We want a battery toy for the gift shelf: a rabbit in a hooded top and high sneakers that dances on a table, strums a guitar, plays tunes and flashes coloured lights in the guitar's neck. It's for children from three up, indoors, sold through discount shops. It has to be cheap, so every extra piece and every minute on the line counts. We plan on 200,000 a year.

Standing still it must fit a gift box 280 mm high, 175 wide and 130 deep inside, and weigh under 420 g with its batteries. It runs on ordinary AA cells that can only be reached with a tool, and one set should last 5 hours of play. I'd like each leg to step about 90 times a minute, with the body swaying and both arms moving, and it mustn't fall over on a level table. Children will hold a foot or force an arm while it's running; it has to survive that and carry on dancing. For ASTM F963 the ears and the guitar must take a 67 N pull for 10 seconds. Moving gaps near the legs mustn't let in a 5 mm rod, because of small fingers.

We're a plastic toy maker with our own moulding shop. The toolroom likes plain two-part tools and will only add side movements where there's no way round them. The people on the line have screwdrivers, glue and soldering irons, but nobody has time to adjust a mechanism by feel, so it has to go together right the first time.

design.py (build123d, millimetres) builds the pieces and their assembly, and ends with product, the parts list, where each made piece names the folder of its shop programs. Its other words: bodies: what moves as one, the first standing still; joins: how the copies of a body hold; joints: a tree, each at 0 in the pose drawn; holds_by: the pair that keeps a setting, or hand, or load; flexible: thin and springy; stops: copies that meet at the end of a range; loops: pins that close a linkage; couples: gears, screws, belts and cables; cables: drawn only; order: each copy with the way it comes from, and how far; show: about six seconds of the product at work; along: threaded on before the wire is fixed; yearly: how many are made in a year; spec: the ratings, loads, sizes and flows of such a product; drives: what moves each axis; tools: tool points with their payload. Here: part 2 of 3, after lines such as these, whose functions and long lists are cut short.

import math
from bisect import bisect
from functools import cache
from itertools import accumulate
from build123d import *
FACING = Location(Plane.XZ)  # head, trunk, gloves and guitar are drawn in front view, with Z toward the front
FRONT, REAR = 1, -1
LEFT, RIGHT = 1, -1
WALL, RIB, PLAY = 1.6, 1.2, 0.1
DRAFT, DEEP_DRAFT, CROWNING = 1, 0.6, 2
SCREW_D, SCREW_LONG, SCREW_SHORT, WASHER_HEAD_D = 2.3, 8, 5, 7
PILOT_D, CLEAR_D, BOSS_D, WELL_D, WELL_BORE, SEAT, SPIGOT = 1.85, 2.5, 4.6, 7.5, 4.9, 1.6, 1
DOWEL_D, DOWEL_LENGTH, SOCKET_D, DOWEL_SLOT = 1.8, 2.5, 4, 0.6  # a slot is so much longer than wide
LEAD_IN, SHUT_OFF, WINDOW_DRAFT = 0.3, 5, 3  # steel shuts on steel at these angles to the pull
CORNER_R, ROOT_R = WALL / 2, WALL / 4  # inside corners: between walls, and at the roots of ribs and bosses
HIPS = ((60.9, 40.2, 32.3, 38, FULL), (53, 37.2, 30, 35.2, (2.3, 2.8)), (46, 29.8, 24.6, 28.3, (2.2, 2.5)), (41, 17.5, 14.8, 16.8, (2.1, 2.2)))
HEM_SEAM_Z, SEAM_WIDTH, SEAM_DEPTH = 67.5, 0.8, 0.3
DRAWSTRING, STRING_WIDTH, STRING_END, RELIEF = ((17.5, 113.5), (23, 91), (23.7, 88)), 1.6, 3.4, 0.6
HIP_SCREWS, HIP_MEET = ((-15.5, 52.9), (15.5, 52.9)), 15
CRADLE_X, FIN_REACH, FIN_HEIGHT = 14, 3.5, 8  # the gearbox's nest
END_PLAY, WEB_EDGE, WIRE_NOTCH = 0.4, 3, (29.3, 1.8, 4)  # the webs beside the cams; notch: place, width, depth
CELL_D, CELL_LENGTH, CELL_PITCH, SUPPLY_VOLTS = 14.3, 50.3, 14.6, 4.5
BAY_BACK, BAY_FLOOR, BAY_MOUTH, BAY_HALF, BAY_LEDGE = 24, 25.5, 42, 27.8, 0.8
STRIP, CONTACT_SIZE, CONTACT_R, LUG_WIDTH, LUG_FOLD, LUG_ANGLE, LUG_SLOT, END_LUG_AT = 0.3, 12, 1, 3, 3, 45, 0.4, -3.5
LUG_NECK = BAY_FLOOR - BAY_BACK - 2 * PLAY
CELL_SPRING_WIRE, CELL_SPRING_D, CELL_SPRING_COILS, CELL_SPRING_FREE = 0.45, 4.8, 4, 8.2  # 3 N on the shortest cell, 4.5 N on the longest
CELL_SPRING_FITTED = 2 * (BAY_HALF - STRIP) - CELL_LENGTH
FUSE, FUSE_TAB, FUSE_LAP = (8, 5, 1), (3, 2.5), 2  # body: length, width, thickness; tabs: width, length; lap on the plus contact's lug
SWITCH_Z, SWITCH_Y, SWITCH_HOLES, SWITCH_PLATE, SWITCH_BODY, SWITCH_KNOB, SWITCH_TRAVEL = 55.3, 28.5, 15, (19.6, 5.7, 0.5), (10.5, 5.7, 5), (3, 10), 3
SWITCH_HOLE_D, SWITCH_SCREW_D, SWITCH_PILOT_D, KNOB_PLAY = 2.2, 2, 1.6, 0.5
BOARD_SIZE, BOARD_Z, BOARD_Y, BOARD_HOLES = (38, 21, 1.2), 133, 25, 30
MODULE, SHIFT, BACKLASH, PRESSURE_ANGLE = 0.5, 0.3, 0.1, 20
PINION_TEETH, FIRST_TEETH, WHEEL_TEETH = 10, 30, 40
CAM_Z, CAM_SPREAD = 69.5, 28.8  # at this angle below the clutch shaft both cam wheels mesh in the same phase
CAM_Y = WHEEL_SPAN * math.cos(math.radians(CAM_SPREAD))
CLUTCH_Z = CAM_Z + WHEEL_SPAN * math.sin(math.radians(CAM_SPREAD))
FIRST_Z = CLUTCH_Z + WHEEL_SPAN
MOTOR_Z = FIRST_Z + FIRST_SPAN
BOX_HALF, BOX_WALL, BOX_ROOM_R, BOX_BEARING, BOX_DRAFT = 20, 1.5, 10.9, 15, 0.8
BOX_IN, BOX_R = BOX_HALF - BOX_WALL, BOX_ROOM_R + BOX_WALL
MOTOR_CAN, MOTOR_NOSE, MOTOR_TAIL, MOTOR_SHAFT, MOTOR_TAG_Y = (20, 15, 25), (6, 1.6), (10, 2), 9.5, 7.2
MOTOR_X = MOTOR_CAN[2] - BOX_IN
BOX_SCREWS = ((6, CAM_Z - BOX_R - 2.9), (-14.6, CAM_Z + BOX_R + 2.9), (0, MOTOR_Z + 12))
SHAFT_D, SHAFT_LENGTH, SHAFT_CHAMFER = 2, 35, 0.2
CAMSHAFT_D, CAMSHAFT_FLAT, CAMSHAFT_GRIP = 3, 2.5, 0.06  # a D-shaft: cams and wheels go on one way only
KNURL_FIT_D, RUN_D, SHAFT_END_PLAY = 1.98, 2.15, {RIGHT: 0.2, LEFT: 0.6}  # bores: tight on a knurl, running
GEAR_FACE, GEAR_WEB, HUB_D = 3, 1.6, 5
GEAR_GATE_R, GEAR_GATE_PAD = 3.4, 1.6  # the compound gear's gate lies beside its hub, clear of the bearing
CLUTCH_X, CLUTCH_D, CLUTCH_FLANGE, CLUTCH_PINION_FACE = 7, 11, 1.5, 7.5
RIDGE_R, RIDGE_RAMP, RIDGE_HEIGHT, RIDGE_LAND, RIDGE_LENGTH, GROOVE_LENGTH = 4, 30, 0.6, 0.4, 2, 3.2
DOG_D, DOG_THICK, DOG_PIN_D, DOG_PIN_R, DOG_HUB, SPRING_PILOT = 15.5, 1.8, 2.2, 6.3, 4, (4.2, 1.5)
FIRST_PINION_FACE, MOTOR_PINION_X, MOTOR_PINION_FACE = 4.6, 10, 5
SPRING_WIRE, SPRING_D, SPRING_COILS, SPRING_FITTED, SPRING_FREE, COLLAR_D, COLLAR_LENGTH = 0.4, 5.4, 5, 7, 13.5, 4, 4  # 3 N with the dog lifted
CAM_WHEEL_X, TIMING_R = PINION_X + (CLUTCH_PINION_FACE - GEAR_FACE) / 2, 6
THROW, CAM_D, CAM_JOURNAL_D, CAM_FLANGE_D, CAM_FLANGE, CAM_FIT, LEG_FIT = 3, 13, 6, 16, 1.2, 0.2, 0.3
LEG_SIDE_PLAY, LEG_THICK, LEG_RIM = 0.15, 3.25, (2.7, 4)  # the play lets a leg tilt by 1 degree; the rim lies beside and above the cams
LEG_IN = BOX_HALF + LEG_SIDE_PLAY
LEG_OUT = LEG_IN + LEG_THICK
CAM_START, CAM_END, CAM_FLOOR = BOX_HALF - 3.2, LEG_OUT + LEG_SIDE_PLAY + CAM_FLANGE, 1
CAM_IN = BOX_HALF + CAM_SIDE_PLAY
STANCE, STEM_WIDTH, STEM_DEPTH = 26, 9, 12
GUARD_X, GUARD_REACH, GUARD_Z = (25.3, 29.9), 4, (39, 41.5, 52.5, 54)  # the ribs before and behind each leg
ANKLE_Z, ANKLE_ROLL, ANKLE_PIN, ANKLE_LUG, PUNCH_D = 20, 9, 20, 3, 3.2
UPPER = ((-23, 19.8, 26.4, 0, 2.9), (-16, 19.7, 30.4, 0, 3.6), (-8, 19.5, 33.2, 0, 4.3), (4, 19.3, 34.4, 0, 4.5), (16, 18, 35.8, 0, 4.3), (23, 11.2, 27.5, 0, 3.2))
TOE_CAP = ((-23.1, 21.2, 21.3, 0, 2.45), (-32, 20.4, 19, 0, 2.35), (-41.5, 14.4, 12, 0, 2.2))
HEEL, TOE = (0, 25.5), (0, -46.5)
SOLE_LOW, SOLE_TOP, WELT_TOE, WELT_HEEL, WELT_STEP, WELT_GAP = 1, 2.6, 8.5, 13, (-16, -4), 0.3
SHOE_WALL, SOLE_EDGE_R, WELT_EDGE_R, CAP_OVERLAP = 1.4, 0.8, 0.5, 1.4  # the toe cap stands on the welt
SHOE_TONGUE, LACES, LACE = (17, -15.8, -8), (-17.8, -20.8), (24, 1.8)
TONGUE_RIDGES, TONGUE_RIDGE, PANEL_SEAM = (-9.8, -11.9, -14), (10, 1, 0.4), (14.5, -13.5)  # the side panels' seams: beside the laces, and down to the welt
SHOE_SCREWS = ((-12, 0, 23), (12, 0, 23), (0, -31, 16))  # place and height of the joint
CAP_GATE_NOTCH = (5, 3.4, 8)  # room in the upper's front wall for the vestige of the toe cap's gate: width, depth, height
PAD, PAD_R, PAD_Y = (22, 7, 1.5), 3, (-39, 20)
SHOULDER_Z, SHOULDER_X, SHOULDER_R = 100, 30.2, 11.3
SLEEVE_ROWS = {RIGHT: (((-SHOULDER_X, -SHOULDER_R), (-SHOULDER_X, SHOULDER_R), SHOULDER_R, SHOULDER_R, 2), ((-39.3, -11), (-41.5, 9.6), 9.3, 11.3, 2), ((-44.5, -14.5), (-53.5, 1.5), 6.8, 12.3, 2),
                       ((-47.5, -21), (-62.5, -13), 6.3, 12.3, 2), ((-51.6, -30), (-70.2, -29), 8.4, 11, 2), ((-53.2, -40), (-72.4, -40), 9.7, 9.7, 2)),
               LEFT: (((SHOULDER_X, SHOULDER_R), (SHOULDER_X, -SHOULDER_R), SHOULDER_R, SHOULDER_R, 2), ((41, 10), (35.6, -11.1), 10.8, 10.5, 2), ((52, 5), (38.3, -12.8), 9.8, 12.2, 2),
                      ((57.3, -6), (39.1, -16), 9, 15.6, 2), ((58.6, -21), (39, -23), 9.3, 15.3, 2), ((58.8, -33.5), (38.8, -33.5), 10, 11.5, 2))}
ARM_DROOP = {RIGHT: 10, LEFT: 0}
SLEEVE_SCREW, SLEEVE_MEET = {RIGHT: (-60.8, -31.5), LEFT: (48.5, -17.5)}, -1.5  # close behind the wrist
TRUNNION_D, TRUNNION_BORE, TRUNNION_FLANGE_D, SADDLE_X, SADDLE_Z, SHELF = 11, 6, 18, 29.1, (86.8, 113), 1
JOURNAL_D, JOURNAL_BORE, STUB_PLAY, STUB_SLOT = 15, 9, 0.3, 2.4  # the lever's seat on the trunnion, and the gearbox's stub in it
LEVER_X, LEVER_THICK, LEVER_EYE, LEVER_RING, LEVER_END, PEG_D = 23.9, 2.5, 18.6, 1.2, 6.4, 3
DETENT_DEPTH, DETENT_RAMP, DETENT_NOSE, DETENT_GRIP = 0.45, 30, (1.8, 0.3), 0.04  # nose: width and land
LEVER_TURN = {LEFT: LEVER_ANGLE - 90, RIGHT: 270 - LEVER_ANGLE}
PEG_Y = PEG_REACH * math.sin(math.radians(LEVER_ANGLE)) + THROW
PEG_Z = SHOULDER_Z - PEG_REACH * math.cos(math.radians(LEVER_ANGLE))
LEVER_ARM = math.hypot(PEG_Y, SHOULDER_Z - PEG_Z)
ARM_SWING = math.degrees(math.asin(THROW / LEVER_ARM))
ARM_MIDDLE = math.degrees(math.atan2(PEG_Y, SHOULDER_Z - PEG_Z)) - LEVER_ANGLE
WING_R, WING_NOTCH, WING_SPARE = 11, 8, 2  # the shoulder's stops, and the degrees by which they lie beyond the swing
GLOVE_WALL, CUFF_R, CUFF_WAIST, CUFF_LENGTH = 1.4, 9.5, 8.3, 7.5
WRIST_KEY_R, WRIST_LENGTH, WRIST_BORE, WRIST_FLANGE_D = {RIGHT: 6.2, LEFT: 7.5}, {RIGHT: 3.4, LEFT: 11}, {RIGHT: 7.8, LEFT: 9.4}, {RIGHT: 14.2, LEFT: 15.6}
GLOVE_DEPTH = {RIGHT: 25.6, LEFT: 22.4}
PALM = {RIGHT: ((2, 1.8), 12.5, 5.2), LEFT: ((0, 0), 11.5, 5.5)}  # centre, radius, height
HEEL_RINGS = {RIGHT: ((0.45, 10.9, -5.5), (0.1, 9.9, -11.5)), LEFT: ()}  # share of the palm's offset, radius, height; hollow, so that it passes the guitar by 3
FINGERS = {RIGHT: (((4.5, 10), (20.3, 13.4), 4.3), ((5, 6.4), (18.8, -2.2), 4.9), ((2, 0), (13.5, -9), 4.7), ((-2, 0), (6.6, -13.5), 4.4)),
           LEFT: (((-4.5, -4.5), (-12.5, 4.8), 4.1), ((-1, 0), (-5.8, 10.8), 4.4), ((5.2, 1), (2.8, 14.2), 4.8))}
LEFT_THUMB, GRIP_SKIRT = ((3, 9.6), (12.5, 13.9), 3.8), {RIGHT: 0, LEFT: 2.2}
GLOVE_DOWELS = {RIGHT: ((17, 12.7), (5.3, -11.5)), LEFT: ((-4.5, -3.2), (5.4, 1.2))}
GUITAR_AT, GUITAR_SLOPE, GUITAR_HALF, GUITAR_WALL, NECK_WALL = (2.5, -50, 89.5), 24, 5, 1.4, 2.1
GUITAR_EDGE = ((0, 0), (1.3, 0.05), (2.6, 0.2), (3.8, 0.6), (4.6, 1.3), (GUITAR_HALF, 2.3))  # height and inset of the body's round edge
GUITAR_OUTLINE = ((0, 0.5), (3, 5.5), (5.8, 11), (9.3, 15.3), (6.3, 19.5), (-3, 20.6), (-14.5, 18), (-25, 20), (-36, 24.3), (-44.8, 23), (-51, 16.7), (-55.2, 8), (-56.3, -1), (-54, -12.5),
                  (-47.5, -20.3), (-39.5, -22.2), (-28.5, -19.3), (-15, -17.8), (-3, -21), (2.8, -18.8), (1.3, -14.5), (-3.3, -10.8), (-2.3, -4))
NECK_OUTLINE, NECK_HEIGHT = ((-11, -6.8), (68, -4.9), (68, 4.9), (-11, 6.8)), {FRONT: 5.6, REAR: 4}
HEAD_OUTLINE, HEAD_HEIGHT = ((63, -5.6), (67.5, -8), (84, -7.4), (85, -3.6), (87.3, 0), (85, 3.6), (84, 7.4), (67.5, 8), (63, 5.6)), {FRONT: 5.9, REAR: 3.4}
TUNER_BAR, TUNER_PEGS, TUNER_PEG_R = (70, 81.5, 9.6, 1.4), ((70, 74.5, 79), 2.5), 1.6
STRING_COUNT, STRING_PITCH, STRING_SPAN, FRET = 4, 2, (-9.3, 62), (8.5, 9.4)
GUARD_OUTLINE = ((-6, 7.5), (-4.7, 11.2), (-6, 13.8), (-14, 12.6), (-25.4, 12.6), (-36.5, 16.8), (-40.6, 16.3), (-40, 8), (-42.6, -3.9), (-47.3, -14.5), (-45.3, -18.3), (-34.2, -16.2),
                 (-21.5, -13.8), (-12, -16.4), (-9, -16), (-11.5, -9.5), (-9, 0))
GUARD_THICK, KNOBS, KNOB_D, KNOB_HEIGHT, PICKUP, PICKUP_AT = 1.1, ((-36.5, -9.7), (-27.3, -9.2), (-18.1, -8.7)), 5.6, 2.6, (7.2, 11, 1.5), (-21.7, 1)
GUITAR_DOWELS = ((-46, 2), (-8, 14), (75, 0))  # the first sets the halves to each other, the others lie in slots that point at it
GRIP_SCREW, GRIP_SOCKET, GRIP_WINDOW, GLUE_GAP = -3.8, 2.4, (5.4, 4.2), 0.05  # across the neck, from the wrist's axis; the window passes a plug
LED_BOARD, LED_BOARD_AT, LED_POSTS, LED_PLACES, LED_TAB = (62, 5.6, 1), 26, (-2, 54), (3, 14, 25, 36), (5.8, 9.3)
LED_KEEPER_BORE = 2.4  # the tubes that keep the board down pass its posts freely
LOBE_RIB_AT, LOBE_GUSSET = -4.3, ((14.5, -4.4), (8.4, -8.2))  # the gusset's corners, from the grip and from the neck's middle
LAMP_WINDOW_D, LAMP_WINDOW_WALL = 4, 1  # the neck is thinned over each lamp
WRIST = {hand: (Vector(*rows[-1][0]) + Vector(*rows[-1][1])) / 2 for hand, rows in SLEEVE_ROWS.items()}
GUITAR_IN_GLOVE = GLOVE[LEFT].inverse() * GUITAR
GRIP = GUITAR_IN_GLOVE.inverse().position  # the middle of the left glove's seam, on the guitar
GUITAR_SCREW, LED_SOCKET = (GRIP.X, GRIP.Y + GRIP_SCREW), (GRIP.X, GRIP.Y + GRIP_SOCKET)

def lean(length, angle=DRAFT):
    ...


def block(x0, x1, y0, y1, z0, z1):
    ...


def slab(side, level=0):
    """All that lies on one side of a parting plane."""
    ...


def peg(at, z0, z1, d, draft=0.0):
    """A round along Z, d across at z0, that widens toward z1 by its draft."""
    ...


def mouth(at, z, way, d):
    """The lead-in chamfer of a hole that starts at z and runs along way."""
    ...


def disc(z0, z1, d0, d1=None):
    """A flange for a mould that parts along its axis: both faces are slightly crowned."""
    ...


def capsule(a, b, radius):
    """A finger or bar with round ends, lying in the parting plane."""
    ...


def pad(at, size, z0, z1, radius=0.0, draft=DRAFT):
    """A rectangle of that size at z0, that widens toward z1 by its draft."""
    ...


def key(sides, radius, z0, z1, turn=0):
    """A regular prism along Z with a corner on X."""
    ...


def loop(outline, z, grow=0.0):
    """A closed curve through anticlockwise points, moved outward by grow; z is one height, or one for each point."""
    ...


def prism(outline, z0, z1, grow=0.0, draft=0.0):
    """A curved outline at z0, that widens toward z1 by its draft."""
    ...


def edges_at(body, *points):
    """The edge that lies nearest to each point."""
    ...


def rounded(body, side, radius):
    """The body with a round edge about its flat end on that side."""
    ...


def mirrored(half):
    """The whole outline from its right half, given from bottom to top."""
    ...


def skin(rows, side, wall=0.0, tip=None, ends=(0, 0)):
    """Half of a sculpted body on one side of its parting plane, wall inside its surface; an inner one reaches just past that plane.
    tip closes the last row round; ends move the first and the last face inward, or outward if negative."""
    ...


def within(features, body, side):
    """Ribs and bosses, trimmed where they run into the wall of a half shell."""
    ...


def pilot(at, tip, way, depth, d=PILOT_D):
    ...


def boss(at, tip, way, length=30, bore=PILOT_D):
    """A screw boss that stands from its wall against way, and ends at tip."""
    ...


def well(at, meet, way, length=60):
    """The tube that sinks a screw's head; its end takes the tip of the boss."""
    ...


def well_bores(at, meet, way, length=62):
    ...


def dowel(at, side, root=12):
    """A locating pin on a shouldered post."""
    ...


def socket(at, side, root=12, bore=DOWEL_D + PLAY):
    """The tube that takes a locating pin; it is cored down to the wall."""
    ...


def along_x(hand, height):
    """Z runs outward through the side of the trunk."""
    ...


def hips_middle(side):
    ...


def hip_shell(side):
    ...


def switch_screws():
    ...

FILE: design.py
def bay_clearance():
    return pad((0, HIPS[0][0] + 5.3), (2 * BAY_HALF + 4.6, 10), -10, -50)


def make_hip_rear():
    with BuildPart() as rear:
        add(hip_shell(REAR))
        add(bay_clearance(), mode=Mode.SUBTRACT)
        add(within([*(well(at, HIP_MEET, REAR) for at in HIP_SCREWS), *(boss(at, -SWITCH_Y, REAR, bore=SWITCH_PILOT_D) for at in switch_screws())], hips_middle(REAR), REAR))
        add([bore for at in HIP_SCREWS for bore in well_bores(at, HIP_MEET, REAR)], mode=Mode.SUBTRACT)
        add(pad((0, SWITCH_Z), (SWITCH_KNOB[0] + SWITCH_TRAVEL + 2 * KNOB_PLAY, SWITCH_KNOB[0] + 2 * KNOB_PLAY), -SWITCH_Y, -45), mode=Mode.SUBTRACT)
    return rear.part


# ---------------------------------------------------------------- arms and guitar


def sleeve(hand, side, wall=0.0):
    return skin(SLEEVE_ROWS[hand], side, wall, None, (wall, wall))


def sleeve_openings(hand):
    """The way for the gearbox's stub and the wires through the trunnion, and the six-sided hole that takes the wrist."""
    bore = peg((0, 0), LEVER_X - 2, SHOULDER_X + 3, TRUNNION_BORE) + peg((0, 0), LEVER_X - 2, LEVER_X + LEVER_THICK, JOURNAL_BORE) + mouth((0, 0), LEVER_X - PLAY, 1, JOURNAL_BORE)
    return [along_x(hand, 0) * bore, Pos(WRIST[hand]) * FACING * key(6, WRIST_KEY_R[hand] + GLUE_GAP, -WRIST_LENGTH[hand] - 0.3, 2)]


def wings(hand):
    """Two tapered wings behind the shoulder. A forced arm slips in its lever until they meet the saddles; the next turn of the cams pushes it against them, back into its detent."""
    angle = math.radians(ARM_SWING + WING_SPARE)
    root = WING_NOTCH / 2 / math.cos(angle) - PLAY
    tip = root / math.tan(angle)
    with BuildPart() as pair:
        with BuildSketch():
            Polygon((tip, 0), (0, root), (-tip, 0), (0, -root), align=None)
        extrude(amount=SHOULDER_X + 1)
        add(disc(LEVER_X + LEVER_THICK + END_PLAY, SHOULDER_X + 1, 2 * WING_R), mode=Mode.INTERSECT)
    return Rot(0, 0, -hand * ARM_DROOP[hand] - ARM_MIDDLE) * pair.solid()


def detent_notches(hand):
    """Two vee grooves along the journal, square to the lever."""
    root, half = JOURNAL_D / 2 - DETENT_DEPTH, 1 / math.tan(math.radians(DETENT_RAMP))
    with BuildPart() as notches:
        with BuildSketch(Plane.XY.offset(LEVER_X - 1)):
            with PolarLocations(root, 2, hand * (LEVER_TURN[hand] - ARM_DROOP[hand]) + 90):
                Polygon((0, 0), (1, -half), (1, half), align=None)
        extrude(amount=LEVER_THICK + 2)
    return notches.solids()


def sleeve_half(hand, side):
    flange_in, flange_out = LEVER_X + LEVER_THICK - PLAY, SADDLE_X - WALL / 2
    with BuildPart() as trunnion:
        add(disc(LEVER_X - PLAY, flange_in + 1, JOURNAL_D))
        chamfer(trunnion.edges().filter_by(GeomType.CIRCLE).sort_by(Axis.Z)[0], 0.2)
        add(detent_notches(hand), mode=Mode.SUBTRACT)
        add([disc(flange_in, flange_out, TRUNNION_FLANGE_D), peg((0, 0), flange_out - 1, SHOULDER_X + 1, TRUNNION_D), wings(hand)])
    at = SLEEVE_SCREW[hand]
    with BuildPart() as half:
        add(sleeve(hand, side))
        add(sleeve(hand, side, WALL), mode=Mode.SUBTRACT)
        add(along_x(hand, 0) * trunnion.part & slab(side))
        if hand == LEFT:  # two bulkheads steady the long wrist that carries the guitar
            bulkheads = [pad((WRIST[hand].X, WRIST[hand].Y + WRIST_LENGTH[hand] - back), (30, RIB), 0, side * 20, draft=DEEP_DRAFT) for back in (1, 4.5)]
            add(within(bulkheads, sleeve(hand, side, WALL / 2), side))
        add(sleeve_openings(hand), mode=Mode.SUBTRACT)
        add(within([boss(at, SLEEVE_MEET, 1) if side > 0 else well(at, SLEEVE_MEET, -1)], sleeve(hand, side, WALL / 2), side))
        if side < 0:
            add(well_bores(at, SLEEVE_MEET, -1), mode=Mode.SUBTRACT)
    return half.part


def make_right_sleeve_top():
    return sleeve_half(RIGHT, 1)


def make_right_sleeve_bottom():
    return sleeve_half(RIGHT, -1)


def make_left_sleeve_top():
    return sleeve_half(LEFT, 1)


def make_left_sleeve_bottom():
    return sleeve_half(LEFT, -1)


def make_arm_lever():
    """The eye is a ring spring with two noses that ride out of the journal's notches at 0.15 to 0.22 N m, with 11 N at most on the peg. It fits either face up."""
    (width, land), slope = DETENT_NOSE, math.tan(math.radians(DETENT_RAMP))
    root, bore = JOURNAL_D / 2 - DETENT_DEPTH - DETENT_GRIP, LEVER_EYE / 2 - LEVER_RING
    nose = [(slope * land / 2, land / 2), (slope * width / 2, width / 2), (bore - root + 0.3, width / 2)]
    with BuildPart() as lever:
        with BuildSketch() as plan:
            Circle(LEVER_EYE / 2)
            SlotCenterPoint(((LEVER_ARM + THROW) / 2, 0), (LEVER_ARM + THROW + PLAY, 0), LEVER_END)
            fillet(plan.vertices().filter_by_position(Axis.X, 3, LEVER_EYE / 2 - PLAY), 4)
            Circle(bore, mode=Mode.SUBTRACT)
            with PolarLocations(root, 2, 90):
                Polygon(*((x, -y) for x, y in nose), *nose[::-1], align=None)
            with Locations((LEVER_ARM, 0)):
                SlotCenterToCenter(2 * THROW + 0.4, PEG_D + 0.2, mode=Mode.SUBTRACT)
        extrude(amount=LEVER_THICK)
    return lever.part


def knuckles(hand, wall=0.0):
    """The back of a glove: a domed palm and its fingers, which reach to both sides of the seam."""
    centre, radius, height = PALM[hand]
    with BuildPart() as dome:
        with BuildSketch(Plane.XZ):
            with BuildLine():
                rim, top = (radius - wall, 0), (0, height - wall)
                Spline(rim, (0.72 * rim[0], 0.72 * top[1]), top, tangents=((-0.05, 1), (-1, 0)))
                Polyline(top, (0, -1), (rim[0], -1), rim)
            make_face()
        revolve(axis=Axis.Z)
    return [Pos(*centre) * dome.solid(), *(capsule(a, b, r - wall) for a, b, r in FINGERS[hand])]


def glove_back(hand, wall=0.0):
    skirt, past = GRIP_SKIRT[hand], 0.3 * bool(wall)
    with BuildPart() as back:
        add(knuckles(hand, wall))
        add(slab(REAR, 0 if skirt else -past), mode=Mode.SUBTRACT)
        if skirt:
            extrude(back.faces().sort_by(Axis.Z)[0], amount=skirt + past)
    return Pos(0, 0, skirt) * back.solid()


def glove_back_shell(hand):
    with BuildPart() as back:
        add(glove_back(hand))
        add(glove_back(hand, GLOVE_WALL), mode=Mode.SUBTRACT)
        add(within([dowel(at, FRONT) for at in GLOVE_DOWELS[hand]], glove_back(hand, GLOVE_WALL / 2), FRONT))
    return back.part


def make_right_glove_back():
    return glove_back_shell(RIGHT)


def make_left_glove_back():
    return glove_back_shell(LEFT)


def heel_of_hand(hand, wall=0.0):
    """From the seam to the cuff; the room inside runs on to the wrist's floor."""
    (x, y), radius, _ = PALM[hand]
    cuff = CUFF_LENGTH - GLOVE_DEPTH[hand]
    rings = [(1, radius, 0.2 * bool(wall)), *HEEL_RINGS[hand], (0, CUFF_R, cuff)]
    if wall:
        rings += [(0, CUFF_WAIST, cuff - 1.5), (0, CUFF_WAIST - 0.4, wall - GLOVE_DEPTH[hand])]
    return Solid.make_loft([Wire.make_circle(r - wall, Plane((x * share, y * share, z))) for share, r, z in rings], ruled=bool(wall))


def wrist(hand):
    """The rolled cuff, and the six-sided tenon with its flange that is glued into the sleeve."""
    end = -GLOVE_DEPTH[hand]
    with BuildPart() as cuff:
        with BuildSketch(Plane.XZ):
            with BuildLine():
                start, waist, roll = (CUFF_R, end + CUFF_LENGTH), (CUFF_WAIST, end + 5), (CUFF_WAIST, end + lean(CUFF_WAIST, CROWNING))
                Polyline(roll, (0, end), (0, start[1]), start, waist)
                ThreePointArc(waist, (CUFF_R - PLAY, end + 2.6), roll)
            make_face()
        revolve(axis=Axis.Z)
        inside = end - WALL - 2 * PLAY
        tip = end - WRIST_LENGTH[hand]
        add([key(6, WRIST_KEY_R[hand], tip if hand == LEFT else inside - 1, end + 1), disc(inside + PLAY, inside - WALL, WRIST_FLANGE_D[hand])])
        add(peg((0, 0), end - PLAY, tip - 1, WRIST_BORE[hand], DRAFT), mode=Mode.SUBTRACT)
    return cuff.part


def right_palm(wall=0.0):
    with BuildPart() as palm:
        add([heel_of_hand(RIGHT, wall), *knuckles(RIGHT, wall)[1:]])
        add(slab(FRONT, 0.15 * bool(wall)), mode=Mode.SUBTRACT)
    return palm.part


def make_right_glove_palm():
    with BuildPart() as palm:
        add([right_palm(), wrist(RIGHT)])
        add(right_palm(GLOVE_WALL), mode=Mode.SUBTRACT)
        add(within([socket(at, REAR) for at in GLOVE_DOWELS[RIGHT]], right_palm(GLOVE_WALL / 2), REAR))
    return palm.part


def neck_seat():
    """The step in the left palm on which the guitar's neck lies."""
    return GUITAR_IN_GLOVE * pad((GRIP.X, LOBE_GUSSET[1][1] + 15), (50, 30), -NECK_HEIGHT[REAR] - PLAY, 10, draft=WINDOW_DRAFT)


def palm_window():
    """The lamp lead's plug passes this hole in the wrist's floor."""
    floor = GRIP.Z - GLOVE_DEPTH[LEFT]
    return GUITAR_IN_GLOVE * pad((GRIP.X, GRIP.Y + 1.4), GRIP_WINDOW, floor - 1, floor + GLOVE_WALL + 1, 1, 0)


def make_left_glove_palm():
    seat, floor = -NECK_HEIGHT[REAR], GRIP.Z + GLOVE_WALL - GLOVE_DEPTH[LEFT]
    with BuildPart() as post:
        add(peg(GUITAR_SCREW, seat, floor - PLAY, BOSS_D, DEEP_DRAFT))
        add(pad((GRIP.X, GUITAR_SCREW[1] - 3), (2 * RIB, 3), floor + 5, floor - PLAY))
        add(pilot(GUITAR_SCREW, seat, REAR, SCREW_LONG + 1), mode=Mode.SUBTRACT)
    with BuildPart() as palm:
        add([heel_of_hand(LEFT), wrist(LEFT), Pos(0, 0, seat - GRIP.Z) * capsule(*LEFT_THUMB)])
        add([heel_of_hand(LEFT, GLOVE_WALL), neck_seat(), palm_window()], mode=Mode.SUBTRACT)
        add(GUITAR_IN_GLOVE * post.part & heel_of_hand(LEFT, GLOVE_WALL / 2))
    return palm.part


def plank(outline, side, height, wall):
    """The neck or the head of the guitar: a drafted slab with round edges, or the room in it."""
    plan = Wire.make_polygon([(*p, 0) for p in outline])
    rings = [(-0.3, wall), (height - wall, wall + lean(height, 3))] if wall else [(0, 0), (height, lean(height, 3))]
    with BuildPart() as part:
        add(Solid.make_loft([Pos(0, 0, side * z) * (plan.offset_2d(-inset, Kind.INTERSECTION) if inset else plan) for z, inset in rings], ruled=True))
        fillet(part.edges() - part.faces().sort_by(Axis.Z)[-(side < 0)].edges(), CORNER_R if wall else RIB)
    return part.solid()


def grip_radius(z):
    """The guitar's spigot follows the taper inside the left palm."""
    rim, cuff = PALM[LEFT][1], CUFF_LENGTH - GLOVE_DEPTH[LEFT]
    return rim + (CUFF_R - rim) * (z - GRIP.Z - 0.2) / (cuff - 0.2) - GLOVE_WALL - GLUE_GAP


def spigot_end():
    return GRIP.Z + CUFF_LENGTH - GLOVE_DEPTH[LEFT] + 0.2


def grip_lobe(side, wall):
    """The round lobe under the neck that lies inside the left glove, or the room in it; the rear one runs on as a spigot."""
    z0, z1 = -side * 0.3 * bool(wall), side * (NECK_HEIGHT[side] - wall) if wall or side == FRONT else spigot_end()
    r0, r1 = (grip_radius(z0), grip_radius(z1)) if side == REAR else (grip_radius(0), grip_radius(0) - lean(z1, 3))
    lobe = Solid.make_cone(r0 - wall, r1 - wall, abs(z1 - z0), Plane((GRIP.X, GRIP.Y, z0), x_dir=(0, -1, 0), z_dir=(0, 0, side)))
    return rounded(lobe, side, CORNER_R) if wall else lobe


def lobe_gusset(side):
    """It blends the neck into the lobe, behind the fingers."""
    (root, high), (tip, low) = LOBE_GUSSET
    return plank([(GRIP.X + u, v) for u, v in ((-root, 0), (-root, high), (-tip, low), (tip, low), (root - 1.5, high + 0.5), (root - 1.5, 0))], side, NECK_HEIGHT[side] - PLAY, 0)


def guitar_form(side, wall=0.0):
    """Neck and lobe carry the whole guitar, and have thicker walls than body and head."""
    thick = wall * NECK_WALL / GUITAR_WALL
    with BuildPart() as form:
        if wall:
            add(rounded(prism(GUITAR_OUTLINE, -side * 0.3, side * (GUITAR_HALF - wall), -wall, -8), side, CORNER_R))
        else:
            add(Solid.make_loft([loop(GUITAR_OUTLINE, side * z, -inset) for z, inset in GUITAR_EDGE]))
        add([plank(NECK_OUTLINE, side, NECK_HEIGHT[side], thick), plank(HEAD_OUTLINE, side, HEAD_HEIGHT[side], wall), grip_lobe(side, thick)])
    return form.part


def tuners(side):
    start, end, out, radius = TUNER_BAR
    bars = [capsule((start, way * out), (end, way * out), radius) & slab(side) for way in (-1, 1)]
    return bars + [block(start + 1, end - 1, way * (out - 2.6), way * out, 0, side * 0.9) for way in (-1, 1)]


def guitar_relief():
    """Strings, fret, tuning pegs, knobs and the framed pickup, each sunk a little into the face that carries it."""
    with BuildPart() as relief:
        with BuildSketch(Plane.XY.offset(GUITAR_HALF + KNOB_HEIGHT)):
            with Locations(*KNOBS):
                Circle(KNOB_D / 2)
        extrude(amount=-KNOB_HEIGHT - 0.5)
        fillet(relief.edges().group_by(Axis.Z)[-1], 1)
        with BuildSketch(Plane.XY.offset(HEAD_HEIGHT[FRONT] + RIB)):
            with Locations([(u, way * TUNER_PEGS[1]) for u in TUNER_PEGS[0] for way in (-1, 1)]):
                Circle(TUNER_PEG_R)
        extrude(amount=-RIB - 0.5)
        fillet(relief.edges().filter_by_position(Axis.Z, HEAD_HEIGHT[FRONT] + RIB - PLAY, HEAD_HEIGHT[FRONT] + RIB + PLAY).filter_by_position(Axis.X, 0, 100), 1)
        add(pad(PICKUP_AT, PICKUP[:2], GUITAR_HALF - 0.5, GUITAR_HALF + PICKUP[2], 0.6, 0))
        with BuildSketch(Plane.XY.offset(GUITAR_HALF + PICKUP[2])):
            with Locations(PICKUP_AT):
                RectangleRounded(*PICKUP[:2], 0.6)
                Rectangle(PICKUP[0] - 1.4, PICKUP[1] - 1.4, mode=Mode.SUBTRACT)
            with Locations(PICKUP_AT), GridLocations(0, STRING_PITCH, 1, STRING_COUNT):
                Rectangle(PICKUP[0] - 1, 1)
        extrude(amount=0.4)
        with BuildSketch(Plane.XY.offset(NECK_HEIGHT[FRONT] + 0.3)):
            with Locations((sum(STRING_SPAN) / 2, 0)), GridLocations(0, STRING_PITCH, 1, STRING_COUNT):
                Rectangle(STRING_SPAN[1] - STRING_SPAN[0], 0.7)
            with Locations((FRET[0], 0)):
                Rectangle(SEAM_WIDTH, FRET[1])
        extrude(amount=-0.8)
    return relief.solids()


def make_guitar_front():
    top = NECK_HEIGHT[FRONT]
    with BuildPart() as front:
        add([guitar_form(FRONT), lobe_gusset(FRONT), *tuners(FRONT), *guitar_relief()])
        add([guitar_form(FRONT, GUITAR_WALL), *knob_cores(), *lamp_windows()], mode=Mode.SUBTRACT)
        add([dowel(at, FRONT, GUITAR_HALF - 0.3) for at in GUITAR_DOWELS] + [socket((u, 0), FRONT, GUITAR_HALF - 0.3, LED_KEEPER_BORE) for u in LED_POSTS])
        add(pad((GRIP.X, LOBE_RIB_AT), (12, NECK_WALL), 0, top - 1))  # the neck's lower wall runs on through the lobe
        with BuildSketch(Plane.XY.offset(top)):  # holes in the lobe for the screw and for the glove's pins
            with Locations(GUITAR_SCREW):
                Circle(WELL_BORE / 2)
            with Locations([Vector(GRIP.X, GRIP.Y) + Vector(*at).rotate(Axis.Z, -GUITAR_SLOPE) for at in GLOVE_DOWELS[LEFT]]):
                Circle((DOWEL_D + 0.1) / 2)
        extrude(amount=-NECK_WALL - 0.5, mode=Mode.SUBTRACT)
    return front.part


def lamp_windows(grow=0.0):
    return [peg((u, 0), 1, NECK_HEIGHT[FRONT] - LAMP_WINDOW_WALL + grow, LAMP_WINDOW_D + 2 * grow, -DRAFT) for u in LED_PLACES]


def knob_cores(grow=0.0):
    return [peg(at, 1, GUITAR_HALF + KNOB_HEIGHT - GUITAR_WALL + grow, KNOB_D - 2.4 + 2 * grow, -DRAFT) for at in KNOBS]


def dowel_slot(at, z0, z1, d, draft):
    """A round, d across at z0, that is drawn out toward the guitar's first pin."""
    toward = Vector(at) - Vector(GUITAR_DOWELS[0])
    if not toward.length:
        return peg(at, z0, z1, d, draft)
    with BuildPart() as slot:
        for z in (z0, z1):
            with BuildSketch(Plane((*at, z), x_dir=toward, z_dir=(0, 0, 1))):
                SlotCenterToCenter(DOWEL_SLOT, d + 2 * lean(z - z0, draft))
        loft(ruled=True)
    return slot.solid()


def make_guitar_rear():
    floor, under_board = GUITAR_WALL - 0.3 - NECK_HEIGHT[REAR], -LED_BOARD[2]
    with BuildPart() as rear:
        add([guitar_form(REAR), lobe_gusset(REAR), *tuners(REAR)])
        add(guitar_form(REAR, GUITAR_WALL), mode=Mode.SUBTRACT)
        for at in GUITAR_DOWELS:
            deep = HEAD_HEIGHT[REAR] if at[0] > NECK_OUTLINE[1][0] else GUITAR_HALF
            add(dowel_slot(at, 0, 0.5 - deep, SOCKET_D, DRAFT))
            add(dowel_slot(at, 1, -min(deep - 0.8, DOWEL_LENGTH + 0.5), DOWEL_D + 0.1, -DRAFT), mode=Mode.SUBTRACT)
        add([peg((u, 0), under_board, floor - (u < 0) * 1.2, DOWEL_D + 1.4) + peg((u, 0), DOWEL_LENGTH, under_board, DOWEL_D - 0.2, 1.5) for u in LED_POSTS])
        add(peg(tuple(GRIP), spigot_end(), -NECK_HEIGHT[REAR], 2 * (grip_radius(spigot_end()) - GUITAR_WALL), -DRAFT), mode=Mode.SUBTRACT)
        add([peg(GUITAR_SCREW, -1, -6, CLEAR_D), pad(LED_SOCKET, GRIP_WINDOW, -1, -6, 0.5, 0)], mode=Mode.SUBTRACT)
    return rear.part


def make_pickguard():
    with BuildPart() as guard:
        add(prism(GUARD_OUTLINE, 0, GUARD_THICK))
        with BuildSketch():
            with Locations(*KNOBS):
                Circle(KNOB_D / 2 + 0.05)
            with Locations(PICKUP_AT):
                RectangleRounded(PICKUP[0] + 0.1, PICKUP[1] + 0.1, 0.6)
            with Locations((NECK_OUTLINE[0][0] - PLAY, 0)):
                Rectangle(20, 2 * (NECK_OUTLINE[3][1] + PLAY), align=(Align.MIN, Align.CENTER))
        extrude(amount=GUARD_THICK, mode=Mode.SUBTRACT)
    return guard.part


# ---------------------------------------------------------------- legs and shoes


def guard_rib(x):
    """A rib before and behind the stem, which runs in a slit of the hips."""
    root, tip = STEM_DEPTH / 2 - 0.6, STEM_DEPTH / 2 + GUARD_REACH
    low, tip_low, tip_high, high = GUARD_Z
    ends = [(root, low, high, RIB / 2), (tip, tip_low, tip_high, RIB / 2 - lean(tip - root))]
    return Solid.make_loft([Wire.make_polygon([(y, z0, x - half), (y, z1, x - half), (y, z1, x + half), (y, z0, x + half)]) for y, z0, z1, half in ends], ruled=True)

def make_leg_bar():
    inner, outer, foot, hip = STANCE - STEM_WIDTH / 2, STANCE + STEM_WIDTH / 2, ANKLE_Z - 4, CAM_Z - CAM_D / 2 - LEG_RIM[1] + 1
    with BuildPart() as leg:
        with BuildSketch(Plane.XY.offset(LEG_IN)) as plate:
            with Locations((0, CAM_Z)):
                RectangleRounded(2 * CAM_Y + CAM_D + 2 * LEG_RIM[0], CAM_D + 2 * LEG_RIM[1], CAM_D / 2 + LEG_RIM[0])
            SlotCenterPoint(((CAM_Y + PEG_Y) / 2, (CAM_Z + PEG_Z) / 2), (PEG_Y, PEG_Z), 2 * PEG_D)
            with Locations((0, hip)):
                Rectangle(STEM_DEPTH, 18)
            fillet(plate.vertices().filter_by(lambda v: abs(abs(v.X) - STEM_DEPTH / 2) < 0.01 and v.Y > hip - 2), 4.5)
            with Locations((-CAM_Y, CAM_Z)):
                Circle((CAM_D + LEG_FIT) / 2, mode=Mode.SUBTRACT)
            with Locations((CAM_Y, CAM_Z)):
                SlotCenterToCenter(0.8, CAM_D + LEG_FIT, mode=Mode.SUBTRACT)  # the second cam only keeps the leg upright
        extrude(amount=LEG_OUT - LEG_IN)
        add(peg((PEG_Y, PEG_Z), LEG_OUT, LEVER_X + LEVER_THICK + 0.2, PEG_D))
        chamfer(leg.faces().sort_by(Axis.Z)[-1].edges(), LEAD_IN)
        add(pad((0, (foot + hip) / 2), (STEM_DEPTH, hip - foot), inner, outer, 0.5, -DEEP_DRAFT))
        bays = [(foot + WALL, ANKLE_Z + 4), *((z + RIB, z + 11) for z in (ANKLE_Z + 4, ANKLE_Z + 15)), (ANKLE_Z + 26 + RIB, hip - WALL)]
        room = STEM_DEPTH - 2 * WALL - 0.4
        pockets = [(0, room, *span) for span in bays[:2]] + [(way * (room + RIB) / 4, (room - RIB) / 2, *span) for span in bays[2:] for way in (-1, 1)]  # no fingertip enters the upper ones
        add([rounded(pad((y, (a + b) / 2), (width, b - a - 0.2), LEG_OUT, outer + 1, CORNER_R + PLAY, DEEP_DRAFT), -1, CORNER_R) for y, width, a, b in pockets], mode=Mode.SUBTRACT)
        flutes = ((inner + GUARD_X[0] - RIB / 2) / 2, sum(GUARD_X) / 2)
        add([block(way * (STEM_DEPTH / 2 - 0.5), way * STEM_DEPTH, ANKLE_Z + 8, hip - 11, x - 0.6, x + 0.6) for way in (-1, 1) for x in flutes], mode=Mode.SUBTRACT)
        add([rib for x in GUARD_X for rib in (guard_rib(x), guard_rib(x).mirror(Plane.YZ))])
        with Locations((0, ANKLE_Z, STANCE)):
            Cylinder(RUN_D / 2, 2 * STEM_DEPTH, rotation=(0, 90, 0), mode=Mode.SUBTRACT)
    return leg.part


def upper(wall=0.0, end=None):
    return skin(UPPER, 1, wall, HEEL, (wall if end is None else end, 0))


def toe_cap(wall=0.0):
    return skin(TOE_CAP, 1, wall, TOE, (wall, 0))


def sole_outline():
    toe = ((0, TOE[1] + CAP_OVERLAP), *((half - CAP_OVERLAP, y + CAP_OVERLAP * (y < -40) / 2) for y, half, *_ in TOE_CAP[::-1]))
    return mirrored((*toe, *((half, y) for y, half, *_ in UPPER[2:]), HEEL))


def ankle_drilling():
    """The pin is driven in through a hole in the heel."""
    axis = Pos(0, 0, ANKLE_Z - SOLE_TOP) * Rot(-90, 0, 0)
    return axis * (peg((0, 0), -ANKLE_PIN / 2 - 1, ANKLE_PIN, KNURL_FIT_D) + peg((0, 0), ANKLE_PIN / 2 + 1, 45, PUNCH_D, DRAFT))


def cap_gate_notch():
    *size, height = CAP_GATE_NOTCH
    return pad((0, UPPER[0][0] + SHOE_WALL / 2), size, -1, height, 1, -WINDOW_DRAFT)


def make_shoe_upper():
    above_pin = UPPER[3][2] + SOLE_TOP - ANKLE_Z + 0.2
    stop = STEM_WIDTH / 2 / math.cos(math.radians(ANKLE_ROLL)) + lean(above_pin, ANKLE_ROLL)
    with BuildPart() as relief:
        with BuildSketch(Plane.XY.offset(12)):
            width, front, back = SHOE_TONGUE
            with Locations((0, (front + back) / 2)):
                RectangleRounded(width, back - front, 2)
            with Locations([(0, y) for y in LACES]):
                SlotOverall(*LACE)
        extrude(amount=30)
        add(upper(-RELIEF - 0.2, 0), mode=Mode.INTERSECT)
    with BuildPart() as ridges:
        with BuildSketch(Plane.XY.offset(12)):
            with Locations([(0, y) for y in TONGUE_RIDGES]):
                SlotOverall(*TONGUE_RIDGE[:2])
        extrude(amount=30)
        add(upper(-RELIEF - 0.2 - TONGUE_RIDGE[2], 0), mode=Mode.INTERSECT)
    with BuildPart() as seams:
        with BuildSketch(Plane.XY.offset(WELT_HEEL - SOLE_TOP)):
            x, y = PANEL_SEAM
            with Locations((x, y)):
                Rectangle(SEAM_WIDTH, 12, align=(Align.CENTER, Align.MAX))
            with Locations((SHOE_TONGUE[0] / 2 + 1, y)):
                Rectangle(15, SEAM_WIDTH, align=(Align.MIN, Align.CENTER))
            mirror(about=Plane.YZ)
        extrude(amount=30)
        add(upper(SEAM_DEPTH, -1), mode=Mode.SUBTRACT)
    with BuildPart() as shoe:
        add(upper())
        add(seams.part, mode=Mode.SUBTRACT)
        add([relief.part, ridges.part])
        add(upper(SHOE_WALL), mode=Mode.SUBTRACT)
        fillet(edges_at(shoe.part, (0, UPPER[0][0] + SHOE_WALL, UPPER[0][2])), SHOE_WALL / 2)
        bevel = prism(sole_outline(), -PLAY, CORNER_R + PLAY, WELT_GAP - CORNER_R - PLAY, 45)  # the rim clears the round corner inside the welt
        add([slab(-1, CORNER_R) - bevel, cap_gate_notch()], mode=Mode.SUBTRACT)
        lug_y = STEM_DEPTH / 2 + 0.4 + ANKLE_LUG / 2
        lugs = [pad((0, y), (STEM_WIDTH, ANKLE_LUG), ANKLE_Z - SOLE_TOP - 3.5, 40, draft=DEEP_DRAFT) for y in (-lug_y, lug_y)]
        add(within(lugs + [boss(at, at[2] - SOLE_TOP, 1) for at in SHOE_SCREWS[:2]], upper(WALL / 2), 1))
        add([block(-stop, stop, -STEM_DEPTH / 2 - 0.15, STEM_DEPTH / 2 + 0.15, 25, 40), ankle_drilling()], mode=Mode.SUBTRACT)  # the slot's sides stop the ankle
    return shoe.part


def make_toe_cap():
    at = SHOE_SCREWS[2]
    with BuildPart() as cap:
        add(toe_cap())
        add(toe_cap(SHOE_WALL), mode=Mode.SUBTRACT)
        add(within([boss(at, at[2] - WELT_TOE, 1)], toe_cap(WALL / 2), 1))
    return cap.part


def make_sole():
    outline = sole_outline()
    with BuildPart() as sole:
        add(prism(outline, SOLE_LOW, WELT_HEEL + 1, WELT_GAP + WALL + 0.2, -DRAFT))
        fillet(sole.faces().sort_by(Axis.Z)[0].edges(), SOLE_EDGE_R)
        with BuildSketch(Plane.YZ) as welt:  # the welt steps up toward the heel
            Polygon((-60, WELT_TOE), (WELT_STEP[0], WELT_TOE), (WELT_STEP[1], WELT_HEEL), (40, WELT_HEEL), (40, 30), (-60, 30), align=None)
            fillet(welt.vertices().filter_by_position(Axis.X, *WELT_STEP), 15)
        extrude(amount=30, both=True, mode=Mode.SUBTRACT)
        fillet(sole.faces().filter_by(GeomType.BSPLINE).sort_by(SortBy.AREA)[-1].edges().filter_by(lambda edge: (edge @ 0.5).Z > WELT_TOE - PLAY), WELT_EDGE_R)
        add(rounded(prism(outline, SOLE_TOP, WELT_HEEL + 2, WELT_GAP, DRAFT), -1, CORNER_R), mode=Mode.SUBTRACT)
        add([well(at, at[2], -1, at[2] - SOLE_TOP + 0.5) for at in SHOE_SCREWS])
        fillet(sole.edges(Select.NEW), ROOT_R)
        add([bore for at in SHOE_SCREWS for bore in well_bores(at, at[2], -1)], mode=Mode.SUBTRACT)
        add([pad((0, y), (PAD[0] + 0.2, PAD[1] + 0.2), PAD[2], 0, PAD_R, 0) for y in PAD_Y], mode=Mode.SUBTRACT)
    return sole.part


def pin(length):
    with BuildPart() as part:
        add(peg((0, 0), 0, length, SHAFT_D))
        chamfer(part.edges().filter_by(GeomType.CIRCLE), SHAFT_CHAMFER)
    return part.part


def make_ankle_pin():
    return pin(ANKLE_PIN)


def make_sole_pad():
    with BuildPart() as rubber:
        with BuildSketch():
            RectangleRounded(*PAD[:2], PAD_R)
        extrude(amount=PAD[2])
    return rubber.part


# ---------------------------------------------------------------- drive


def gearbox_outline(z, grow):
    """The wall's inner line round the cam wheels and the motor, moved outward by grow."""
    top = MOTOR_Z + MOTOR_CAN[1] / 2 + 0.05
    with BuildSketch() as outline:
        with Locations((0, CAM_Z)):
            Rectangle(2 * CAM_Y, BOX_ROOM_R + grow, align=(Align.CENTER, Align.MAX))
        with Locations((-CAM_Y, CAM_Z), (CAM_Y, CAM_Z)):
            Circle(BOX_ROOM_R + grow)
        with Locations((0, (CAM_Z + top) / 2)):
            RectangleRounded(MOTOR_CAN[0] + PLAY + 2 * grow, top - CAM_Z + 2 * grow, 3 + grow)
        fillet(outline.vertices().filter_by_position(Axis.Y, CAM_Z + 1, MOTOR_Z), CORNER_R + BOX_WALL - grow)
    return Pos(0, 0, z) * outline.face().outer_wire()


def gearbox_form(hand, grow, past=0.0):
    floor = BOX_IN + grow
    form = Solid.make_loft([gearbox_outline(-hand * past, grow + lean(floor, BOX_DRAFT)), gearbox_outline(hand * floor, grow)], ruled=True)
    return rounded(form, hand, CORNER_R + grow)


def shoulder_stub(hand, root):
    """The stub that carries an arm until the torso's saddles close on it; the lamp lead lies in its slot."""
    step, tip = LEVER_X + LEVER_THICK - END_PLAY, SHOULDER_X + 1.3
    with BuildPart() as stub:
        for start, end, bore in ((root, step, JOURNAL_BORE), (step, tip, TRUNNION_BORE)):
            add(peg((0, SHOULDER_Z), hand * start, hand * end, bore - STUB_PLAY, -DEEP_DRAFT))
            chamfer(stub.faces().sort_by(Axis.Z)[-(hand > 0)].edges(), 0.5)
        add(pad((JOURNAL_BORE / 2 - STUB_SLOT / 2, SHOULDER_Z), (JOURNAL_BORE, STUB_SLOT), hand * root, hand * (tip + 1), 1, DEEP_DRAFT), mode=Mode.SUBTRACT)
    return stub.part


def gearbox_half(hand, lug_length):
    size = BOSS_D + 1.2
    (y0, z0), (y1, z1), (y2, z2) = BOX_SCREWS
    lugs = [((y0, z0 + 2), (size, size + 4)), ((y1 + 2, z1 - 2), (size + 4, size + 4)), ((y2, z2 - 2), (size, size + 4))]
    with BuildPart() as half:
        add(gearbox_form(hand, BOX_WALL))
        add([pad(at, sides, 0, hand * lug_length, size / 2 - PLAY, -DRAFT) for at, sides in lugs])
        add(pad((-CAM_Y - BOX_R, CAM_Z), (2 * FIN_REACH, FIN_HEIGHT), 0, hand * BOX_WALL, 1, 0))
        add(gearbox_form(hand, 0, 0.3), mode=Mode.SUBTRACT)
        for z in (CLUTCH_Z, FIRST_Z):
            add(peg((0, z), hand * BOX_BEARING, hand * BOX_HALF, BOSS_D, DRAFT))
            fillet(edges_at(half.part, (0, z + BOSS_D / 2, hand * BOX_IN)), ROOT_R)
            add([peg((0, z), hand * (BOX_BEARING - 1), hand * (SHAFT_LENGTH / 2 + SHAFT_END_PLAY[hand]), RUN_D), mouth((0, z), hand * BOX_BEARING, hand, RUN_D)], mode=Mode.SUBTRACT)
        for y in (-CAM_Y, CAM_Y):
            add(peg((y, CAM_Z), hand * (BOX_HALF - 3), hand * BOX_HALF, CAM_JOURNAL_D + 3))
            fillet(edges_at(half.part, (y, CAM_Z + CAM_JOURNAL_D / 2 + 1.5, hand * BOX_IN)), ROOT_R)
            add([peg((y, CAM_Z), hand * BOX_BEARING, hand * BOX_HALF, CAM_JOURNAL_D + CAM_FIT), mouth((y, CAM_Z), hand * BOX_HALF, -hand, CAM_JOURNAL_D + CAM_FIT)], mode=Mode.SUBTRACT)
    return half.part


def motor_tail_pocket():
    return peg((0, MOTOR_Z), 1 - BOX_IN, -BOX_IN - MOTOR_TAIL[1] - PLAY, MOTOR_TAIL[0] + PLAY)


def make_gearbox_right():
    shelf, bridge = MOTOR_Z - MOTOR_CAN[1] / 2 - 0.25 - RIB / 2, BOX_IN + MOTOR_TAIL[1] + PLAY + RIB
    with BuildPart() as half:
        add(gearbox_half(RIGHT, 7))
        add([pad((y, shelf), (6.6, RIB), -0.5, -BOX_IN - 0.5, draft=DEEP_DRAFT) for y in (-7.4, 7.4)])  # the motor slides in on these
        fillet(half.edges(Select.NEW), BOX_WALL / 3)
        add([peg(at, 0, 0.8, CLEAR_D + 1.4) for at in BOX_SCREWS])
        add([cut for at in BOX_SCREWS for cut in pilot(at, 0.8, -1, 9)], mode=Mode.SUBTRACT)
        add([pad((0, MOTOR_Z + 0.2), (JOURNAL_BORE, MOTOR_TAIL[0] + 3.4), -bridge, -BOX_HALF + 0.5, 2), shoulder_stub(RIGHT, bridge)])  # a bridge over the motor's tail
        add(motor_tail_pocket(), mode=Mode.SUBTRACT)
        with BuildSketch(Plane.XY.offset(-BOX_IN)):  # the can's end lies on the floor, in the round corner
            with Locations((0, MOTOR_Z)):
                Circle((MOTOR_CAN[0] + PLAY / 2) / 2)
                Rectangle(2 * MOTOR_CAN[0], MOTOR_CAN[1] + PLAY / 2, mode=Mode.INTERSECT)
        extrude(amount=1, mode=Mode.SUBTRACT)
        with BuildSketch(Plane.XY.offset(-BOX_HALF)):
            with Locations((0, MOTOR_Z)):
                SlotCenterToCenter(2 * MOTOR_TAG_Y, 3)
            with Locations([(y, CAM_Z - TIMING_R) for y in (-CAM_Y, CAM_Y)]):  # two setting pins time the cam wheels while the clutch goes in
                Circle(RUN_D / 2)
        extrude(amount=BOX_WALL, mode=Mode.SUBTRACT)
    return half.part


def make_gearbox_left():
    can = peg((0, MOTOR_Z), MOTOR_X + 0.05, 0, MOTOR_CAN[0], 3)
    with BuildPart() as half:
        add([gearbox_half(LEFT, 0.8 + SEAT), shoulder_stub(LEFT, BOX_HALF)])
        add([pad((y, MOTOR_Z + up), (3.4, RIB), MOTOR_X - 2.5, BOX_IN + 0.5, draft=DEEP_DRAFT) - can for y in (-9.1, 9.1) for up in (-5.2, 5.2)])  # these centre the motor's front
        add([cut for at in BOX_SCREWS for cut in (peg(at, 0, 0.9, CLEAR_D + 1.5), peg(at, 0, 3, CLEAR_D))], mode=Mode.SUBTRACT)
    return half.part


def teeth(count, z0, z1):
    """Involute teeth, the first on X. Pinions are shifted outward, wheels inward; the backlash comes off the wheel."""
    is_pinion, angle = count == PINION_TEETH, math.radians(PRESSURE_ANGLE)
    shift, pitch = SHIFT if is_pinion else -SHIFT, MODULE * count / 2
    base, root, tip = pitch * math.cos(angle), pitch - MODULE * (1.25 - shift), pitch + MODULE * (0.95 + shift)
    thick = MODULE * (math.pi / 2 + 2 * shift * math.tan(angle)) - (0 if is_pinion else BACKLASH)

    def flank(r, tooth, way):
        roll = math.acos(min(base / r, 1))
        turn = 2 * math.pi * tooth / count + way * (thick / 2 / pitch + math.tan(angle) - angle - math.tan(roll) + roll)
        return Vector(r * math.cos(turn), r * math.sin(turn), z0)

    radii, edges = [max(base, root) + (tip - max(base, root)) * share for share in (0, 0.4, 1)], []
    for k in range(count):
        edges += [Edge.make_three_point_arc(*(flank(r, k, way) for r in radii)) for way in (-1, 1)]
        edges += [Edge.make_line(flank(tip, k, -1), flank(tip, k, 1)), Edge.make_line(flank(root, k, 1), flank(root, k + 1, -1))]
        if base > root:
            edges += [Edge.make_line(flank(root, k, way), flank(base, k, way)) for way in (-1, 1)]
    return Solid.extrude(Face(Wire(edges)), (0, 0, z1 - z0))


def wheel_recess(count, hub, top):
    """Cores a wheel out to its web."""
    z0 = top - GEAR_FACE + GEAR_WEB
    return peg((0, 0), z0, top + 1, MODULE * (count - 8.5)) - peg((0, 0), z0, top + 1, hub)


def shaft_bore(z0, z1, d):
    return [peg((0, 0), z0, z1, d), mouth((0, 0), z0, 1, d), mouth((0, 0), z1, -1, d)]


def d_bore(z0, z1, *mouths):
    """A tight seat for the camshaft, its flat toward Y; mouths: the height and the inward way of each lead-in."""
    d, flat = CAMSHAFT_D - CAMSHAFT_GRIP, CAMSHAFT_FLAT - (CAMSHAFT_D + CAMSHAFT_GRIP) / 2
    return [peg((0, 0), z0, z1, d) - block(-d, d, flat, d, z0, z1), *(peg((0, 0), z + way * (LEAD_IN + 0.5), z - way * LEAD_IN, d - 1, 45) for z, way in mouths)]


def clutch_ridges(face, length):
    """Four radial ridges, or their longer grooves. Their flanks are screw faces: they let go at 12.5 mN m with a friction of 0.2, at 9 with 0.08 and at 17 with 0.3."""
    top, foot = RIDGE_LAND / 2, RIDGE_LAND / 2 + RIDGE_HEIGHT / math.tan(math.radians(RIDGE_RAMP))
    corners = ((-foot, face), (foot, face), (top, face + RIDGE_HEIGHT), (-top, face + RIDGE_HEIGHT))
    ridge = Solid.make_loft([Wire.make_polygon([(r, y * r / RIDGE_R, z) for y, z in corners]) for r in (RIDGE_R - length / 2, RIDGE_R + length / 2)], ruled=True)
    return [Rot(0, 0, turn) * ridge for turn in range(0, 360, 90)]


def make_gear_shaft():
    return pin(SHAFT_LENGTH)


def make_motor_pinion():
    with BuildPart() as pinion:
        add(teeth(PINION_TEETH, 0, MOTOR_PINION_FACE))
        add(shaft_bore(0, MOTOR_PINION_FACE, KNURL_FIT_D), mode=Mode.SUBTRACT)
    return pinion.part


def make_compound_gear():
    top = FIRST_PINION_FACE + GEAR_FACE
    with BuildPart() as gear:
        add([teeth(PINION_TEETH, 0, FIRST_PINION_FACE), teeth(FIRST_TEETH, FIRST_PINION_FACE, top), peg((0, 0), top, top + 0.2, HUB_D)])
        add([wheel_recess(FIRST_TEETH, HUB_D, top), *shaft_bore(0, top + 0.2, KNURL_FIT_D)], mode=Mode.SUBTRACT)
        with BuildSketch(Plane.XY.offset(top)):
            SlotCenterPoint(((HUB_D / 2 + GEAR_GATE_R) / 2, 0), (GEAR_GATE_R, 0), GEAR_GATE_PAD)
        extrude(amount=-GEAR_FACE / 2)
    return gear.part


def make_clutch_wheel():
    length = BOX_BEARING - CLUTCH_X - 0.3
    with BuildPart() as wheel:
        add([teeth(WHEEL_TEETH, 0, GEAR_FACE), peg((0, 0), GEAR_FACE, length, HUB_D, -DRAFT), peg((0, 0), 0, -SPRING_PILOT[1], SPRING_PILOT[0], -DRAFT)])
        add([wheel_recess(WHEEL_TEETH, HUB_D, GEAR_FACE), *shaft_bore(-SPRING_PILOT[1], length, KNURL_FIT_D)], mode=Mode.SUBTRACT)
        with PolarLocations(DOG_PIN_R, 2, 45):
            Hole(DOG_PIN_D / 2 + 0.15)
    return wheel.part


def make_clutch_dog():
    """The only piece that slides as the clutch lets go; the wheel drives it by two pins, far out, where their friction counts little."""
    with BuildPart() as dog:
        add([peg((0, 0), 0, DOG_THICK, DOG_D), peg((0, 0), DOG_THICK, DOG_THICK + DOG_HUB, SPRING_PILOT[0], -DRAFT)])
        with PolarLocations(DOG_PIN_R, 2, 45):
            add(peg((0, 0), DOG_THICK, DOG_THICK + SPRING_FITTED + GEAR_WEB + 0.8, DOG_PIN_D + 0.15, -DEEP_DRAFT))
        chamfer(dog.edges().group_by(Axis.Z)[-1], LEAD_IN)
        add([*clutch_ridges(0, GROOVE_LENGTH), *shaft_bore(0, DOG_THICK + DOG_HUB, RUN_D)], mode=Mode.SUBTRACT)
    return dog.part


def make_clutch_pinion():
    face = CLUTCH_PINION_FACE + CLUTCH_FLANGE
    with BuildPart() as pinion:
        add([teeth(PINION_TEETH, 0, CLUTCH_PINION_FACE), peg((0, 0), CLUTCH_PINION_FACE, face, CLUTCH_D), *clutch_ridges(face, RIDGE_LENGTH)])
        add(shaft_bore(0, face, RUN_D), mode=Mode.SUBTRACT)
    return pinion.part


def coil(d, wire, length):
    with BuildPart() as spring:
        with BuildSketch():
            Circle(d / 2)
            Circle(d / 2 - wire, mode=Mode.SUBTRACT)
        extrude(amount=length)
    return spring.part


def make_clutch_spring():
    return coil(SPRING_D, SPRING_WIRE, SPRING_FITTED)


def make_clutch_collar():
    with BuildPart() as collar:
        add(peg((0, 0), 0, COLLAR_LENGTH, COLLAR_D, DRAFT))
        add(shaft_bore(0, COLLAR_LENGTH, KNURL_FIT_D), mode=Mode.SUBTRACT)
    return collar.part


def make_cam_wheel():
    """Its long hub stops on the right cam."""
    start, end = -CAM_START - CAM_WHEEL_X, GEAR_FACE + 2
    with BuildPart() as wheel:
        add([teeth(WHEEL_TEETH, 0, GEAR_FACE), peg((0, 0), 0, start, CAM_JOURNAL_D, -DEEP_DRAFT), peg((0, 0), GEAR_FACE, end, CAM_JOURNAL_D)])
        add([wheel_recess(WHEEL_TEETH, CAM_JOURNAL_D, GEAR_FACE), *d_bore(start, end, (start, 1)), peg((0, TIMING_R), 0, GEAR_FACE, RUN_D)], mode=Mode.SUBTRACT)
    return wheel.part


def make_camshaft():
    half = CAM_END - CAM_FLOOR
    with BuildPart() as shaft:
        add(peg((0, 0), -half, half, CAMSHAFT_D))
        chamfer(shaft.edges().filter_by(GeomType.CIRCLE), LEAD_IN)
        add(block(-CAMSHAFT_D, CAMSHAFT_D, CAMSHAFT_FLAT - CAMSHAFT_D / 2, CAMSHAFT_D, -half, half), mode=Mode.SUBTRACT)
    return shaft.part


def cam_pocket(grow=0.0):
    floor = CAM_IN + RIB - grow
    return peg((THROW, 0), floor, CAM_END + 1, CAM_D - 2.8 + 2 * grow, DRAFT) - peg((0, 0), floor, CAM_END + 1, CAM_JOURNAL_D - 2 * grow, -DRAFT)


def make_cam():
    """The shaft stops on the floor of the bore. The flat is parallel to the throw, so the two cams of a shaft can only stand opposite."""
    flange = CAM_END - CAM_FLANGE
    with BuildPart() as cam:
        add([peg((0, 0), CAM_START, CAM_IN, CAM_JOURNAL_D), peg((THROW, 0), CAM_IN, flange, CAM_D), peg((THROW, 0), flange, CAM_END, CAM_FLANGE_D)])
        chamfer(cam.faces().sort_by(Axis.Z)[0].edges(), LEAD_IN)
        add([cam_pocket(), *d_bore(CAM_START, CAM_END - CAM_FLOOR, (CAM_START, 1))], mode=Mode.SUBTRACT)
    return cam.part


# ---------------------------------------------------------------- electrics


def contact(width, lug_at):
    """A plate with a lug that passes the bay's floor and is bent aside behind it; its tip stands clear of the plastic for soldering."""
    with BuildPart() as part:
        with BuildSketch():
            RectangleRounded(width, CONTACT_SIZE, CONTACT_R, align=(Align.CENTER, Align.MIN))
            with Locations((lug_at, 0)):
                Rectangle(LUG_WIDTH, LUG_NECK, align=(Align.CENTER, Align.MAX))
        extrude(amount=STRIP)
        revolve(part.faces().sort_by(Axis.Y)[0], Axis((0, -LUG_NECK, 2 * STRIP), (-1, 0, 0)), LUG_ANGLE)
        way = Axis((0, 0, 0), Vector(0, -1, 0).rotate(Axis.X, -LUG_ANGLE))
        extrude(part.faces().sort_by(way)[-1], amount=LUG_FOLD)
        fillet(part.faces().sort_by(way)[-1].edges().sort_by(SortBy.LENGTH)[:2], CONTACT_R)
    return part.part


def make_end_contact():
    return contact(CONTACT_SIZE, END_LUG_AT)


def make_bridge_contact():
    return contact(CONTACT_SIZE + CELL_PITCH, 0)


def make_cell_spring():
    return coil(CELL_SPRING_D, CELL_SPRING_WIRE, CELL_SPRING_FITTED)


def make_fuse():
    """A resettable strap fuse: one tab is soldered to the plus contact, the other takes the lead to the switch."""
    (length, width, thick), (tab_width, tab) = FUSE, FUSE_TAB
    with BuildPart() as fuse:
        add([block(-tab_width / 2, tab_width / 2, -length - 2 * tab, 0, -STRIP, 0),
             block(-width / 2, width / 2, -length - tab, -tab, -(thick + STRIP) / 2, (thick - STRIP) / 2)])
    return fuse.part


def make_main_board():
    with BuildPart() as board:
        with BuildSketch():
            Rectangle(*BOARD_SIZE[:2])
            with GridLocations(BOARD_HOLES, 0, 2, 1):
                Circle(CLEAR_D / 2, mode=Mode.SUBTRACT)
        extrude(amount=BOARD_SIZE[2])
    return board.part


def make_led_board():
    """A strip along the neck, with a tab in the lobe for the socket."""
    with BuildPart() as board:
        with BuildSketch() as outline:
            Rectangle(*LED_BOARD[:2])
            with Locations((LED_SOCKET[0] - LED_BOARD_AT, 0)):
                Rectangle(*LED_TAB, align=(Align.CENTER, Align.MAX))
            fillet(outline.vertices().filter_by(lambda v: abs(v.X + LED_BOARD_AT - LED_SOCKET[0]) < LED_TAB[0]), 1)
            with Locations([(u - LED_BOARD_AT, 0) for u in LED_POSTS]):
                Circle((DOWEL_D + 0.1) / 2, mode=Mode.SUBTRACT)
        extrude(amount=LED_BOARD[2])
    return board.part
